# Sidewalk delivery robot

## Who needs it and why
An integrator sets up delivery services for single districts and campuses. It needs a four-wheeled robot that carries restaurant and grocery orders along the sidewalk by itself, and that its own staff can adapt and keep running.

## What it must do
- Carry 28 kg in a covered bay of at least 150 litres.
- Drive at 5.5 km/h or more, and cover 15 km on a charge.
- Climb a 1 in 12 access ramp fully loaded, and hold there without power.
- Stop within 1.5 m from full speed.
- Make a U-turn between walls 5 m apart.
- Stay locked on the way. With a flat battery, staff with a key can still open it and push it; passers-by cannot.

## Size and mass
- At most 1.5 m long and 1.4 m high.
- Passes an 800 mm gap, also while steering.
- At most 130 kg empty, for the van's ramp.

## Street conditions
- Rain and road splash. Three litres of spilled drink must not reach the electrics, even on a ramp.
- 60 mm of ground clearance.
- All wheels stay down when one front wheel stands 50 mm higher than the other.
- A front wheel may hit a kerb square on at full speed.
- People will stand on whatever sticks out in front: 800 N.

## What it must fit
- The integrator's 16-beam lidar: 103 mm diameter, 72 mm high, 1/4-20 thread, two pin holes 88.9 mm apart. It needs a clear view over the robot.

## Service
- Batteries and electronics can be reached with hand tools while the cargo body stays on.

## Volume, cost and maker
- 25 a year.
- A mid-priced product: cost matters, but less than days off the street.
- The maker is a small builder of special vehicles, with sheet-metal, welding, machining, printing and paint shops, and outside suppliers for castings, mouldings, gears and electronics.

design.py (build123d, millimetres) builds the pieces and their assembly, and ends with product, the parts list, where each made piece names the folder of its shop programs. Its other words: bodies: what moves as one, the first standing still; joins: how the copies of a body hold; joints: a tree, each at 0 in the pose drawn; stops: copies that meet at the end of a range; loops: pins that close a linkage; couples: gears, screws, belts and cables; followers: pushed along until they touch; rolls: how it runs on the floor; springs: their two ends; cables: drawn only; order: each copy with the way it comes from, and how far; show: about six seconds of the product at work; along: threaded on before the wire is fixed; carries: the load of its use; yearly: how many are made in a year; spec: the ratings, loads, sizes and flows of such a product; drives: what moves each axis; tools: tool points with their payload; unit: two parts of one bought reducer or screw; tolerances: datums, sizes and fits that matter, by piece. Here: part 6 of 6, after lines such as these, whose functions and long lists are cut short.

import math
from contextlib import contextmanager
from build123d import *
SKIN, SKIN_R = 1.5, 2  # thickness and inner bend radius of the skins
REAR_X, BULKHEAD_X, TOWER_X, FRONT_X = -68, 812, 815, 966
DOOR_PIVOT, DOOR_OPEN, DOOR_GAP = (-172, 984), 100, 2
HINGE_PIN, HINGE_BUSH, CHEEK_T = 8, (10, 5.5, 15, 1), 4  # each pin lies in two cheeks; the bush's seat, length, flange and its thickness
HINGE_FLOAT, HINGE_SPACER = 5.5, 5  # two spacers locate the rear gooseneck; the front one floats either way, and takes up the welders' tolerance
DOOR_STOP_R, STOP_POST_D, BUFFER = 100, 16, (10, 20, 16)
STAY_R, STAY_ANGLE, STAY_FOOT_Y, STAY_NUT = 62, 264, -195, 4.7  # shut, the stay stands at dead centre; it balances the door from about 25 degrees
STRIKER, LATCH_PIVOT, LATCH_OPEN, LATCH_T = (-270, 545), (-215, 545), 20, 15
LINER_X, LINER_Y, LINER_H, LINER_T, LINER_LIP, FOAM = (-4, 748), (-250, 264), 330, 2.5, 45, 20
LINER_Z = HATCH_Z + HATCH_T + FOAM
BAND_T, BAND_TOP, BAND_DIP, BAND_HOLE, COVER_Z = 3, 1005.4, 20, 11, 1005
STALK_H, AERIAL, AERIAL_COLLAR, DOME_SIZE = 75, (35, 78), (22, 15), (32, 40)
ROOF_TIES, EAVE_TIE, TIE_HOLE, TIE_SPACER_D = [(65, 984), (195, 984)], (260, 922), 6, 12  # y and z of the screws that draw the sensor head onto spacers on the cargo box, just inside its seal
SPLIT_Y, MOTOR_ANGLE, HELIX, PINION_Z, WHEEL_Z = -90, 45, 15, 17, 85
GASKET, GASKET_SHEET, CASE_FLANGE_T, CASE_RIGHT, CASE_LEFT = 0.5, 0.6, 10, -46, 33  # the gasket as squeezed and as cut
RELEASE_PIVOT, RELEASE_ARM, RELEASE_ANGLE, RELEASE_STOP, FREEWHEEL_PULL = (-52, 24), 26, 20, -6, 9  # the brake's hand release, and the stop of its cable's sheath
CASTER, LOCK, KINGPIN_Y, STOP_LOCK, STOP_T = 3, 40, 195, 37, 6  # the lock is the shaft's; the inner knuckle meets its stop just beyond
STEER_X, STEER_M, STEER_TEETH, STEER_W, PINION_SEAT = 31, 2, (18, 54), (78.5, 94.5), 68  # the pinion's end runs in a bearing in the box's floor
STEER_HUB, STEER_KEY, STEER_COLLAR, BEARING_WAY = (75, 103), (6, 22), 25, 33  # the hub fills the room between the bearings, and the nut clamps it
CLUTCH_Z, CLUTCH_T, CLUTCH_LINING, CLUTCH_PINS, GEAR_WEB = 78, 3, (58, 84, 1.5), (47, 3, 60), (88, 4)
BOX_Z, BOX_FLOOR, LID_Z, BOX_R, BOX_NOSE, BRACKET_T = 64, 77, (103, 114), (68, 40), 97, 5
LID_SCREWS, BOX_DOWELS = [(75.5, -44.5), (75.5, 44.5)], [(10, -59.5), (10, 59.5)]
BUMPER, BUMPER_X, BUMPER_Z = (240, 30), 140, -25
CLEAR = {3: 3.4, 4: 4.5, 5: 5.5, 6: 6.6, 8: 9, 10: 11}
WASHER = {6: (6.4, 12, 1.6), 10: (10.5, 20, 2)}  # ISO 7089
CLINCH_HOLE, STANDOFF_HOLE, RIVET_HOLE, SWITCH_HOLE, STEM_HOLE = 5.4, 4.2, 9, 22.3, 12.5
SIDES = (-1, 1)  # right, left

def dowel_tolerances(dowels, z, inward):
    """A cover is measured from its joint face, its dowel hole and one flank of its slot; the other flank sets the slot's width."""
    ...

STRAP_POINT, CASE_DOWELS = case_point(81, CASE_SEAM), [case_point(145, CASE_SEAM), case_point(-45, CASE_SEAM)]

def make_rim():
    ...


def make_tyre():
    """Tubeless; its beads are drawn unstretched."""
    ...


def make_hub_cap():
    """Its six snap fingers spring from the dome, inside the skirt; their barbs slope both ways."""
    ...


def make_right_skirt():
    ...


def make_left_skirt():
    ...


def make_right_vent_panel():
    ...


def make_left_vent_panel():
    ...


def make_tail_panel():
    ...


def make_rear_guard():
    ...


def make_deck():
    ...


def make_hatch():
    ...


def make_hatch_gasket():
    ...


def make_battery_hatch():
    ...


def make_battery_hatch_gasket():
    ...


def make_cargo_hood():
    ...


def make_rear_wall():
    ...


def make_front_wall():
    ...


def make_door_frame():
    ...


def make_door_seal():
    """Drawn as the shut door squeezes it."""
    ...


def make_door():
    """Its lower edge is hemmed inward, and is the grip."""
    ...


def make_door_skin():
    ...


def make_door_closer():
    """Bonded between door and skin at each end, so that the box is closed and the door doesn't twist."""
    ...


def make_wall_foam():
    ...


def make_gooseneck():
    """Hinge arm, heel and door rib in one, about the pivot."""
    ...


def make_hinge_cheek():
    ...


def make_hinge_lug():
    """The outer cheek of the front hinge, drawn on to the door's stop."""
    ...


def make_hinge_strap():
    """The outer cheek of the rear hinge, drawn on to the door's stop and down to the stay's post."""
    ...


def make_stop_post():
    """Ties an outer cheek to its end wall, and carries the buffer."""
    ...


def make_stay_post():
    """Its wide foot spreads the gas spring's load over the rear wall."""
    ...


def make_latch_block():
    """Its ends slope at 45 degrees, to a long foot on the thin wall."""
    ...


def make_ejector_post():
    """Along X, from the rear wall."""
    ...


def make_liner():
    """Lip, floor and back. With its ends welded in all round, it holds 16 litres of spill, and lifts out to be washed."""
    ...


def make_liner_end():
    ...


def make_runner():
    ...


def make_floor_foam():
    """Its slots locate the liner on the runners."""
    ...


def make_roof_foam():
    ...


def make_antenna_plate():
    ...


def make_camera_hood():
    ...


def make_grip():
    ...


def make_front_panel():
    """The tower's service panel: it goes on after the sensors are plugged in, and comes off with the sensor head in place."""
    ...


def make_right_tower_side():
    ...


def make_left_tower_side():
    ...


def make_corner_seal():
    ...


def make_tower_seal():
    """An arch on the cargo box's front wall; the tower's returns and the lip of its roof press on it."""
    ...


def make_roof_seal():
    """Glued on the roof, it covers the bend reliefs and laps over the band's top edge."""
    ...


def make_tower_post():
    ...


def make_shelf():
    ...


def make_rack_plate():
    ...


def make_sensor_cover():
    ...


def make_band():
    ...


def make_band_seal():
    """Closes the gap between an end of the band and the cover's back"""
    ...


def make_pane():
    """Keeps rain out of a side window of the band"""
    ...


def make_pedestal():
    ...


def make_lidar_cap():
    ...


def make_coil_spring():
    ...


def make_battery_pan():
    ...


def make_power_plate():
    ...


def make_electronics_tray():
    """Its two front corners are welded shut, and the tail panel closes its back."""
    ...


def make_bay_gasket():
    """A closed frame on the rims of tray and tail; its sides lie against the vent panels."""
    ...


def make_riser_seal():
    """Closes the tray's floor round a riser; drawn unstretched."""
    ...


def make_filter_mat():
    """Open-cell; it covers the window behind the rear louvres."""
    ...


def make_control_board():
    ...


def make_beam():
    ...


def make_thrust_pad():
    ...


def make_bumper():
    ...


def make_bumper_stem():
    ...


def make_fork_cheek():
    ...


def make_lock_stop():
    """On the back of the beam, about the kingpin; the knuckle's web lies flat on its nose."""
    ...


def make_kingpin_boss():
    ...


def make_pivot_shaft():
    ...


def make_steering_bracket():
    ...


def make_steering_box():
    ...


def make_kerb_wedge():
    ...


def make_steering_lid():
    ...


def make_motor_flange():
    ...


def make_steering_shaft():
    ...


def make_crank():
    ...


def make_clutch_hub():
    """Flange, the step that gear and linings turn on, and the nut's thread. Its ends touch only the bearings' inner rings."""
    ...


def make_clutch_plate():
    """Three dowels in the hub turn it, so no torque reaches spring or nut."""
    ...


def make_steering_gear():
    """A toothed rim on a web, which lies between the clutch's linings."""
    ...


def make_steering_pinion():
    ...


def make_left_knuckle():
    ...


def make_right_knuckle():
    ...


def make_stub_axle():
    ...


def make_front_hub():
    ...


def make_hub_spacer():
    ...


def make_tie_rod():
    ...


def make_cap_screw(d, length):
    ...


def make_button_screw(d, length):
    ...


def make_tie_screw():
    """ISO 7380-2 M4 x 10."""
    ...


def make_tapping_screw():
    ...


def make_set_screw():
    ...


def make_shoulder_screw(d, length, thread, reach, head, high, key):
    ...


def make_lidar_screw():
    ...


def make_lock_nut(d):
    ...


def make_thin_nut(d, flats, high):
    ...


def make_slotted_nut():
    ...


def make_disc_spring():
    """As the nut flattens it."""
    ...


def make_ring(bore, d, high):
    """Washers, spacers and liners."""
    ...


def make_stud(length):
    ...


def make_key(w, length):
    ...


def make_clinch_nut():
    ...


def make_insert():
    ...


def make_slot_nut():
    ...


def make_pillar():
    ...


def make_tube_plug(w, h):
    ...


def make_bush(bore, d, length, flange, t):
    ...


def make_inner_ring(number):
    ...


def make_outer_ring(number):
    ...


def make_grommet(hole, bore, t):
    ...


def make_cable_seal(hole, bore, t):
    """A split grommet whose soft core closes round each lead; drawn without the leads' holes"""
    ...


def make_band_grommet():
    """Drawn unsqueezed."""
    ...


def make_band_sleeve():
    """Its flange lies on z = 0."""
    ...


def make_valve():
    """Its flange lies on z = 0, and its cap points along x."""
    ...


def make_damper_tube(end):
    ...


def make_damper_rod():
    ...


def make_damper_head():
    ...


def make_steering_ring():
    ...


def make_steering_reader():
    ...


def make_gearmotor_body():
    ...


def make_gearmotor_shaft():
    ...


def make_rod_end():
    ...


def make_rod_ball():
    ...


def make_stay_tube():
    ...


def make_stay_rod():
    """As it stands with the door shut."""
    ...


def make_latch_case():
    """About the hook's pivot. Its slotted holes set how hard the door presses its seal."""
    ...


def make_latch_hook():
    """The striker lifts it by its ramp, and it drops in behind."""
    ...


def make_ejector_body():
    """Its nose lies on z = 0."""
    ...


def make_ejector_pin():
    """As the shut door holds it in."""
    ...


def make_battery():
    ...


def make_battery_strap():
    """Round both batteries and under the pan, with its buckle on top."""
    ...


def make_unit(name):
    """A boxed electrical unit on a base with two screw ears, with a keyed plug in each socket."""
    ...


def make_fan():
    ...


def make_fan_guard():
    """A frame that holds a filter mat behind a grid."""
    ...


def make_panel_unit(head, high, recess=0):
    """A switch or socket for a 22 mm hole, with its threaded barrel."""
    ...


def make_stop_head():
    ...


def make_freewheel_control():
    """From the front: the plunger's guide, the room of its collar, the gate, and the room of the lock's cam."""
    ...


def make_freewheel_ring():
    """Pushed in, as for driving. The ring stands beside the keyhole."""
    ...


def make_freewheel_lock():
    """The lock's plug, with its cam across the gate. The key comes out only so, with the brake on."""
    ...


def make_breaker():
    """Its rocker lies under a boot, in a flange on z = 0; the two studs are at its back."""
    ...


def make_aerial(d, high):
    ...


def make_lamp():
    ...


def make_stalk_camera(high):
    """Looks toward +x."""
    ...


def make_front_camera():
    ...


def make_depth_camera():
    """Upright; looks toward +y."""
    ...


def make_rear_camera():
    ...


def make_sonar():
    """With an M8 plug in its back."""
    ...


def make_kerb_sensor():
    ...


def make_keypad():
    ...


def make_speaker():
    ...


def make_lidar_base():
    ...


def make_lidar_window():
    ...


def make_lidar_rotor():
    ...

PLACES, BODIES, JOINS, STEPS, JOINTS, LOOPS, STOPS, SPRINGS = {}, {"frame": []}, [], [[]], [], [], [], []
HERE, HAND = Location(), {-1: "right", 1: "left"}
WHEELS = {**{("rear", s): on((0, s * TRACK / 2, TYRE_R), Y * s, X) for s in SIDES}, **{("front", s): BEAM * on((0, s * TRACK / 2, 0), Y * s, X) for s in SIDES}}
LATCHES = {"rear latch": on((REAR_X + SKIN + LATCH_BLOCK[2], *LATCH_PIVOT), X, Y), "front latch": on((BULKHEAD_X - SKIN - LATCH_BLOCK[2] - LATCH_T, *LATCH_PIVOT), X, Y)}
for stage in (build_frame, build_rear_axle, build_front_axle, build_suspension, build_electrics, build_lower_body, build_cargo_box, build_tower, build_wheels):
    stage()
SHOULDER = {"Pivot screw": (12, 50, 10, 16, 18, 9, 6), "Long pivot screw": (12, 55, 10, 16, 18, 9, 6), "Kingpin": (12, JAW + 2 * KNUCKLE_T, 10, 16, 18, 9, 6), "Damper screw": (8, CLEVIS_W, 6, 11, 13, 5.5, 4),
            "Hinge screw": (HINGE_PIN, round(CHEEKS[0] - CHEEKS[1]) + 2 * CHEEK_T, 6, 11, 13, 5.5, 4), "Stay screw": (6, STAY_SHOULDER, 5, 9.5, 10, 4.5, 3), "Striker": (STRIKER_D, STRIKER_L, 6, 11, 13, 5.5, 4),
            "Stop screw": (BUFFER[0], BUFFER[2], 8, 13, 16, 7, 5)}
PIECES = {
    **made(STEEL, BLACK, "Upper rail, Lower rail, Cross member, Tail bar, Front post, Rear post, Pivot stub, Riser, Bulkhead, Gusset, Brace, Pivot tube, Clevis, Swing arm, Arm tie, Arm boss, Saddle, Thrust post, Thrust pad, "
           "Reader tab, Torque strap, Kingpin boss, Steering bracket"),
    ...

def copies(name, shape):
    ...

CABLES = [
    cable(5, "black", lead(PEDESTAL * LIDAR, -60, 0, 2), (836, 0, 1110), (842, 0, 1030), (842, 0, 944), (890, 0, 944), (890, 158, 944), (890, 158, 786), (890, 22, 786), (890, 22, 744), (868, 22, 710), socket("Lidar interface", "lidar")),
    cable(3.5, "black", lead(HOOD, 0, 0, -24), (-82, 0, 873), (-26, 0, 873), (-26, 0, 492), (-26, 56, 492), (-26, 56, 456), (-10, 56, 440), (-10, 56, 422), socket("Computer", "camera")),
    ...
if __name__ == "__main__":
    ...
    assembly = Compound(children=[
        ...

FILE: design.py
        *copies("Pivot screw", make_shoulder_screw(*SHOULDER["Pivot screw"])),  # Pivot screw
        *copies("Long pivot screw", make_shoulder_screw(*SHOULDER["Long pivot screw"])),  # Long pivot screw
        *copies("Beam", make_beam()),  # Beam
        *copies("Kingpin boss", make_kingpin_boss()),  # Kingpin boss
        *copies("Pivot shaft", make_pivot_shaft()),  # Pivot shaft
        *copies("Steering bracket", make_steering_bracket()),  # Steering bracket
        *copies("Lock stop", make_lock_stop()),  # Lock stop
        *copies("Thrust pad", make_thrust_pad()),  # Thrust pad
        *copies("Bumper", make_bumper()),  # Bumper
        *copies("Bumper stem", make_bumper_stem()),  # Bumper stem
        *copies("Bumper plug", make_tube_plug(BUMPER[1], BUMPER[1])),  # Bumper plug
        *copies("Fork cheek", make_fork_cheek()),  # Fork cheek
        *copies("Cap screw M8x65", make_cap_screw(8, 65)),  # Cap screw M8x65
        *copies("Steering box", make_steering_box()),  # Steering box
        *copies("Bearing 6904 inner", make_inner_ring(6904)),  # Bearing 6904 inner
        *copies("Bearing 6904 outer", make_outer_ring(6904)),  # Bearing 6904 outer
        *copies("Crank", make_crank()),  # Crank
        *copies("Steering shaft", make_steering_shaft()),  # Steering shaft
        *copies("Key 6x22", make_key(*STEER_KEY)),  # Key 6x22
        *copies("Tie rod", make_tie_rod()),  # Tie rod
        *copies("Jam nut M8", make_thin_nut(8, 13, 4)),  # Jam nut M8
        *copies("Rod end", make_rod_end()),  # Rod end
        *copies("Rod end ball", make_rod_ball()),  # Rod end ball
        *copies("Crank spacer", make_ring(8.4, 11, 5)),  # Crank spacer
        *copies("Cap screw M8x25", make_cap_screw(8, 25)),  # Cap screw M8x25
        *copies("Steering gear", make_steering_gear()),  # Steering gear
        *copies("Clutch hub", make_clutch_hub()),  # Clutch hub
        *copies("Clutch lining", make_ring(*CLUTCH_LINING)),  # Clutch lining
        *copies("Clutch plate", make_clutch_plate()),  # Clutch plate
        *copies("Clutch spring", make_disc_spring()),  # Clutch spring
        *copies("Clutch nut", make_slotted_nut()),  # Clutch nut
        *copies("Steering lid", make_steering_lid()),  # Steering lid
        *copies("Cap screw M5x25", make_cap_screw(5, 25)),  # Cap screw M5x25
        *copies("Steering encoder ring", make_steering_ring()),  # Steering encoder ring
        *copies("Steering reader", make_steering_reader()),  # Steering reader
        *copies("Cap screw M4x25", make_cap_screw(4, 25)),  # Cap screw M4x25
        *copies("Kerb sensor", make_kerb_sensor()),  # Kerb sensor
        *copies("Kerb wedge", make_kerb_wedge()),  # Kerb wedge
        *copies("Cap screw M4x50", make_cap_screw(4, 50)),  # Cap screw M4x50
        *copies("Right knuckle", make_right_knuckle()),  # Right knuckle
        *copies("Stub axle", make_stub_axle()),  # Stub axle
        *copies("Front hub", make_front_hub()),  # Front hub
        *copies("Bearing 6202 inner", make_inner_ring(6202)),  # Bearing 6202 inner
        *copies("Bearing 6202 outer", make_outer_ring(6202)),  # Bearing 6202 outer
        *copies("Hub spacer", make_hub_spacer()),  # Hub spacer
        *copies("Kingpin", make_shoulder_screw(*SHOULDER["Kingpin"])),  # Kingpin
        *copies("Washer M10", make_ring(*WASHER[10])),  # Washer M10
        *copies("Lock nut M10", make_lock_nut(10)),  # Lock nut M10
        *copies("Knuckle spacer", make_ring(8.4, 11, 6.5)),  # Knuckle spacer
        *copies("Cap screw M8x35", make_cap_screw(8, 35)),  # Cap screw M8x35
        *copies("Lock nut M8", make_lock_nut(8)),  # Lock nut M8
        *copies("Left knuckle", make_left_knuckle()),  # Left knuckle
        *copies("Washer M16", make_ring(17, 30, 3)),  # Washer M16
        *copies("Lock nut M16", make_lock_nut(16)),  # Lock nut M16
        *copies("Gearmotor body", make_gearmotor_body()),  # Gearmotor body
        *copies("Gearmotor shaft", make_gearmotor_shaft()),  # Gearmotor shaft
        *copies("Motor flange", make_motor_flange()),  # Motor flange
        *copies("Cap screw M5x14", make_cap_screw(5, 14)),  # Cap screw M5x14
        *copies("Steering pinion", make_steering_pinion()),  # Steering pinion
        *copies("Set screw M5x8", make_set_screw()),  # Set screw M5x8
        *copies("Cap screw M5x55", make_cap_screw(5, 55)),  # Cap screw M5x55
        *copies("Cap screw M5x60", make_cap_screw(5, 60)),  # Cap screw M5x60
        *copies("Damper tube", make_damper_tube("rear")),  # Damper tube
        *copies("Front damper tube", make_damper_tube("front")),  # Front damper tube
        *copies("Front damper rod", make_damper_rod()),  # Front damper rod
        *copies("Damper rod", make_damper_rod()),  # Damper rod
        *copies("Rear spring", make_coil_spring()),  # Rear spring
        *copies("Damper head", make_damper_head()),  # Damper head
        *copies("Damper screw", make_shoulder_screw(*SHOULDER["Damper screw"])),  # Damper screw
        *copies("Washer M6", make_ring(*WASHER[6])),  # Washer M6
        *copies("Lock nut M6", make_lock_nut(6)),  # Lock nut M6
        *copies("Front spring", make_coil_spring()),  # Front spring
        *copies("Battery pan", make_battery_pan()),  # Battery pan
        *copies("Clinch nut M4", make_clinch_nut()),  # Clinch nut M4
        *copies("Button screw M6x20", make_button_screw(6, 20)),  # Button screw M6x20
        *copies("Battery", make_battery()),  # Battery
        *copies("Battery strap", make_battery_strap()),  # Battery strap
        *copies("Button screw M4x8", make_button_screw(4, 8)),  # Button screw M4x8
        *copies("Power plate", make_power_plate()),  # Power plate
        *copies("Breaker", make_breaker()),  # Breaker
        *copies("Fuse box", make_unit("Fuse box")),  # Fuse box
        *copies("Main fuse", make_unit("Main fuse")),  # Main fuse
        *copies("Battery guard", make_unit("Battery guard")),  # Battery guard
        *copies("Contactor", make_unit("Contactor")),  # Contactor
        *copies("Traction controller", make_unit("Traction controller")),  # Traction controller
        *copies("Steering fuse", make_unit("Steering fuse")),  # Steering fuse
        *copies("Steering driver", make_unit("Steering driver")),  # Steering driver
        *copies("Electronics tray", make_electronics_tray()),  # Electronics tray
        *copies("Standoff M3x10", make_ring(3, STANDOFF_HOLE, 10)),  # Standoff M3x10
        *copies("Stud M4x30", make_stud(30)),  # Stud M4x30
        *copies("Fan", make_fan()),  # Fan
        *copies("Fan guard", make_fan_guard()),  # Fan guard
        *copies("Filter mat", make_filter_mat()),  # Filter mat
        *copies("Bay gasket", make_bay_gasket()),  # Bay gasket
        *copies("Riser seal", make_riser_seal()),  # Riser seal
        *copies("Floor grommet", make_grommet(12, 5, 2)),  # Floor grommet
        *copies("Lock nut M4", make_lock_nut(4)),  # Lock nut M4
        *copies("Tray grommet", make_cable_seal(40, 32, 2)),  # Tray grommet
        *copies("Computer", make_unit("Computer")),  # Computer
        *copies("Router", make_unit("Router")),  # Router
        *copies("Main converter", make_unit("Main converter")),  # Main converter
        *copies("Logic converter", make_unit("Logic converter")),  # Logic converter
        *copies("Control board", make_control_board()),  # Control board
        *copies("Button screw M3x6", make_button_screw(3, 6)),  # Button screw M3x6
        *copies("Right skirt", make_right_skirt()),  # Right skirt
        *copies("Left skirt", make_left_skirt()),  # Left skirt
        *copies("Tail panel", make_tail_panel()),  # Tail panel
        *copies("Data socket", make_panel_unit(30, 10, 18)),  # Data socket
        *copies("Panel nut M22", make_thin_nut(22, 26, 4)),  # Panel nut M22
        *copies("Stop button", make_panel_unit(30, 11)),  # Stop button
        *copies("Stop button head", make_stop_head()),  # Stop button head
        *copies("Power button", make_panel_unit(26, 4, 16)),  # Power button
        *copies("Service socket", make_panel_unit(30, 8, 18)),  # Service socket

        *copies("Key switch", make_panel_unit(30, 12, 14)),  # Key switch
        *copies("Release lock", make_panel_unit(26, 4, 14)),  # Release lock
        *copies("Freewheel control", make_freewheel_control()),  # Freewheel control
        *copies("Freewheel ring", make_freewheel_ring()),  # Freewheel ring
        *copies("Freewheel lock", make_freewheel_lock()),  # Freewheel lock
        *copies("Charge socket", make_panel_unit(32, 6, 20)),  # Charge socket
        *copies("Right vent panel", make_right_vent_panel()),  # Right vent panel
        *copies("Left vent panel", make_left_vent_panel()),  # Left vent panel
        *copies("Rear guard", make_rear_guard()),  # Rear guard
        *copies("Deck", make_deck()),  # Deck
        *copies("Deck grommet", make_grommet(40, 32, 3)),  # Deck grommet
        *copies("Rear deck grommet", make_cable_seal(25, 19, 3)),  # Rear deck grommet
        *copies("Tower post", make_tower_post()),  # Tower post
        *copies("Button screw M5x16", make_button_screw(5, 16)),  # Button screw M5x16
        *copies("Slot nut M5", make_slot_nut()),  # Slot nut M5
        *copies("Rack plate", make_rack_plate()),  # Rack plate
        *copies("Sensor hub", make_unit("Sensor hub")),  # Sensor hub
        *copies("Lidar interface", make_unit("Lidar interface")),  # Lidar interface
        *copies("Button screw M5x8", make_button_screw(5, 8)),  # Button screw M5x8
        *copies("Button screw M8x16", make_button_screw(8, 16)),  # Button screw M8x16
        *copies("Hatch", make_hatch()),  # Hatch
        *copies("Hatch gasket", make_hatch_gasket()),  # Hatch gasket
        *copies("Runner", make_runner()),  # Runner
        *copies("Tapping screw", make_tapping_screw()),  # Tapping screw
        *copies("Battery hatch", make_battery_hatch()),  # Battery hatch
        *copies("Battery hatch gasket", make_battery_hatch_gasket()),  # Battery hatch gasket
        *copies("Liner", make_liner()),  # Liner
        *copies("Liner end", make_liner_end()),  # Liner end
        *copies("Floor foam", make_floor_foam()),  # Floor foam
        *copies("Cargo hood", make_cargo_hood()),  # Cargo hood
        *copies("Hinge strap", make_hinge_strap()),  # Hinge strap
        *copies("Hinge lug", make_hinge_lug()),  # Hinge lug
        *copies("Rear wall", make_rear_wall()),  # Rear wall
        *copies("Stay post", make_stay_post()),  # Stay post
        *copies("Front wall", make_front_wall()),  # Front wall
        *copies("Door frame", make_door_frame()),  # Door frame
        *copies("Wall grommet", make_grommet(20, 15, SKIN)),  # Wall grommet
        *copies("Lamp", make_lamp()),  # Lamp
        *copies("Stem nut M12", make_thin_nut(12, 18, 6)),  # Stem nut M12
        *copies("Grip", make_grip()),  # Grip
        *copies("Latch block", make_latch_block()),  # Latch block
        *copies("Ejector post", make_ejector_post()),  # Ejector post
        *copies("Ejector body", make_ejector_body()),  # Ejector body
        *copies("Ejector pin", make_ejector_pin()),  # Ejector pin
        *copies("Tower seal", make_tower_seal()),  # Tower seal
        *copies("Tie spacer", make_ring(CLEAR[4], TIE_SPACER_D, TOWER_X - BULKHEAD_X)),  # Tie spacer
        *copies("Tie screw", make_tie_screw()),  # Tie screw
        *copies("Roof foam", make_roof_foam()),  # Roof foam
        *copies("Wall foam", make_wall_foam()),  # Wall foam
        *copies("Door seal", make_door_seal()),  # Door seal
        *copies("Antenna plate", make_antenna_plate()),  # Antenna plate
        *copies("Aerial", make_aerial(*AERIAL)),  # Aerial
        *copies("Aerial collar", make_ring(12, *AERIAL_COLLAR)),  # Aerial collar
        *copies("Camera hood", make_camera_hood()),  # Camera hood
        *copies("Rear camera", make_rear_camera()),  # Rear camera
        *copies("Door", make_door()),  # Door
        *copies("Gooseneck", make_gooseneck()),  # Gooseneck
        *copies("Door skin", make_door_skin()),  # Door skin
        *copies("Door closer", make_door_closer()),  # Door closer
        *copies("Hinge screw", make_shoulder_screw(*SHOULDER["Hinge screw"])),  # Hinge screw
        *copies("Hinge cheek", make_hinge_cheek()),  # Hinge cheek
        *copies("Hinge bush", make_bush(HINGE_PIN, *HINGE_BUSH)),  # Hinge bush
        *copies("Hinge spacer", make_ring(HINGE_PIN + 0.4, HINGE_BUSH[2], HINGE_SPACER)),  # Hinge spacer
        *copies("Stop post", make_stop_post()),  # Stop post
        *copies("Stop screw", make_shoulder_screw(*SHOULDER["Stop screw"])),  # Stop screw
        *copies("Door buffer", make_ring(*BUFFER)),  # Door buffer
        *copies("Striker", make_shoulder_screw(*SHOULDER["Striker"])),  # Striker
        *copies("Jam nut M6", make_thin_nut(6, 10, 3)),  # Jam nut M6
        *copies("Stay tube", make_stay_tube()),  # Stay tube
        *copies("Stay rod", make_stay_rod()),  # Stay rod
        *copies("Nut M5", make_thin_nut(5, 8, STAY_NUT)),  # Nut M5
        *copies("Stay screw", make_shoulder_screw(*SHOULDER["Stay screw"])),  # Stay screw
        *copies("Latch case", make_latch_case()),  # Latch case
        *copies("Latch hook", make_latch_hook()),  # Latch hook
        *copies("Shelf", make_shelf()),  # Shelf
        *copies("Navigation unit", make_unit("Navigation unit")),  # Navigation unit
        *copies("Depth camera", make_depth_camera()),  # Depth camera
        *copies("Front camera", make_front_camera()),  # Front camera
        *copies("Pillar", make_pillar()),  # Pillar
        *copies("Right tower side", make_right_tower_side()),  # Right tower side
        *copies("Left tower side", make_left_tower_side()),  # Left tower side
        *copies("Keypad", make_keypad()),  # Keypad
        *copies("Speaker", make_speaker()),  # Speaker
        *copies("Front panel", make_front_panel()),  # Front panel
        *copies("Corner seal", make_corner_seal()),  # Corner seal
        *copies("Stud M4x10", make_stud(10)),  # Stud M4x10
        *copies("Sensor cover", make_sensor_cover()),  # Sensor cover
        *copies("Roof seal", make_roof_seal()),  # Roof seal
        *copies("Cover grommet", make_grommet(16, 12, 2)),  # Cover grommet
        *copies("Satellite antenna", make_aerial(*DOME_SIZE)),  # Satellite antenna
        *copies("Stalk camera", make_stalk_camera(STALK_H)),  # Stalk camera
        *copies("Pedestal", make_pedestal()),  # Pedestal
        *copies("Insert M6", make_insert()),  # Insert M6
        *copies("Lidar base", make_lidar_base()),  # Lidar base
        *copies("Lidar window", make_lidar_window()),  # Lidar window
        *copies("Lidar rotor", make_lidar_rotor()),  # Lidar rotor
        *copies("Lidar screw", make_lidar_screw()),  # Lidar screw
        *copies("Lidar cap", make_lidar_cap()),  # Lidar cap
        *copies("Button screw M6x12", make_button_screw(6, 12)),  # Button screw M6x12
        *copies("Button screw M5x10", make_button_screw(5, 10)),  # Button screw M5x10
        *copies("Band", make_band()),  # Band
        *copies("Pane", make_pane()),  # Pane
        *copies("Lens grommet", make_grommet(30, 25.8, BAND_T)),  # Lens grommet
        *copies("Band seal", make_band_seal()),  # Band seal
        *copies("Band grommet", make_band_grommet()),  # Band grommet
        *copies("Band sleeve", make_band_sleeve()),  # Band sleeve
        *copies("Band screw", make_button_screw(4, 12)),  # Band screw
        *copies("Sonar", make_sonar()),  # Sonar
        *copies("Rim", make_rim()),  # Rim
        *copies("Tyre valve", make_valve()),  # Tyre valve
        *copies("Tyre", make_tyre()),  # Tyre
        *copies("Button screw M6x25", make_button_screw(6, 25)),  # Button screw M6x25
        *copies("Hub cap", make_hub_cap()),  # Hub cap
    ])

TYRES = [[f"{end} {HAND[s]} wheel", f"Tyre-{k + 1}"] for k, (end, s) in enumerate(WHEELS)]

product = {
    "name": "Sidewalk delivery robot",
    "yearly": 25,
    "pieces": PIECES,
    "bodies": BODIES,
    "joins": JOINS,
    "joints": JOINTS,
    "loops": LOOPS,
    "stops": STOPS,
    "springs": SPRINGS,
    "couples": [
        # The wheels turn with the differential when it runs straight; in a bend only their mean speed does
        *[{"follows": f"rear {HAND[s]} wheel", "drive": "differential", "ratio": 1, "between": [f"Side gear-{k + 1}", "Differential carrier-1"], "unit": True} for k, s in enumerate(SIDES)],
        {"follows": "layshaft", "drive": "differential", "ratio": -WHEEL_Z / PINION_Z, "between": ["Layshaft-1", "Final gear-1"]},
        {"follows": "rotor", "drive": "layshaft", "ratio": -WHEEL_Z / PINION_Z, "between": ["Motor armature-1", "First gear-1"]},
        {"follows": "steering pinion", "drive": "steering", "ratio": -STEER_TEETH[1] / STEER_TEETH[0], "between": ["Steering pinion-1", "Steering gear-1"]},
        {"follows": "brake release", "drive": "freewheel", "ratio": RELEASE_ANGLE / FREEWHEEL_PULL, "cable": True}],
    "followers": [{"joint": "ejector", "between": ["Ejector pin-1", "Gooseneck-1"], "toward": 1}],
    "drives": [
        {"joint": "differential", "by": ["Motor stator-1", "Motor armature-1"], "rated": 32, "peak": 70, "speed": 680, "brake": True},
        {"joint": "steering", "by": ["Gearmotor body-1", "Gearmotor shaft-1"], "rated": 27, "peak": 54, "speed": 60},
        *[{"joint": name, "by": [f"Latch case-{k}", f"Latch hook-{k}"], "rated": 1.5, "peak": 3, "speed": 90} for k, name in enumerate(LATCHES, 1)],
        {"joint": "lidar", "by": ["Lidar base-1", "Lidar rotor-1"], "rated": 0.02, "peak": 0.05, "speed": 7200}],
    "rolls": {"along": [1, 0, 0], "wheels": TYRES, "driven_by": "rear right wheel"},  # both rear wheels drive
    "tools": [{"on": "Liner-1", "at": [sum(LINER_X) / 2, 0, LINER_Z + LINER_T], "payload_kg": 28}],
    "carries": [{"on": ["Liner-1"], "newtons": 275}],
    "tolerances": {"Gear case": dowel_tolerances(CASE_DOWELS, -GASKET, -1), "Steering lid": dowel_tolerances(BOX_DOWELS, LID_Z[0], 1)},
    "cables": CABLES,
    "order": STEPS[0],
    "show": [
        {"move": {"differential": 240, "lidar": 720}, "seconds": 1.6},
        {"move": {"steering": LOCK, "beam": 0.35, "lidar": 1080}, "seconds": 0.8},
        {"move": {"steering": -LOCK, "beam": -0.35, "lidar": 1440}, "seconds": 1},
        {"move": {"steering": 0, "beam": 0, "lidar": 1800}, "seconds": 0.6},
        {"move": {name: LATCH_OPEN for name in LATCHES}, "seconds": 0.4},
        {"move": {"door": DOOR_OPEN}, "seconds": 1.4},
        {"move": {"door": 0}, "seconds": 1.2},
        {"move": {name: 0 for name in LATCHES}, "seconds": 0.4}],
    "spec": {"grams": 102000, "size": [1250, 615, 1235], "volts": 24},
}
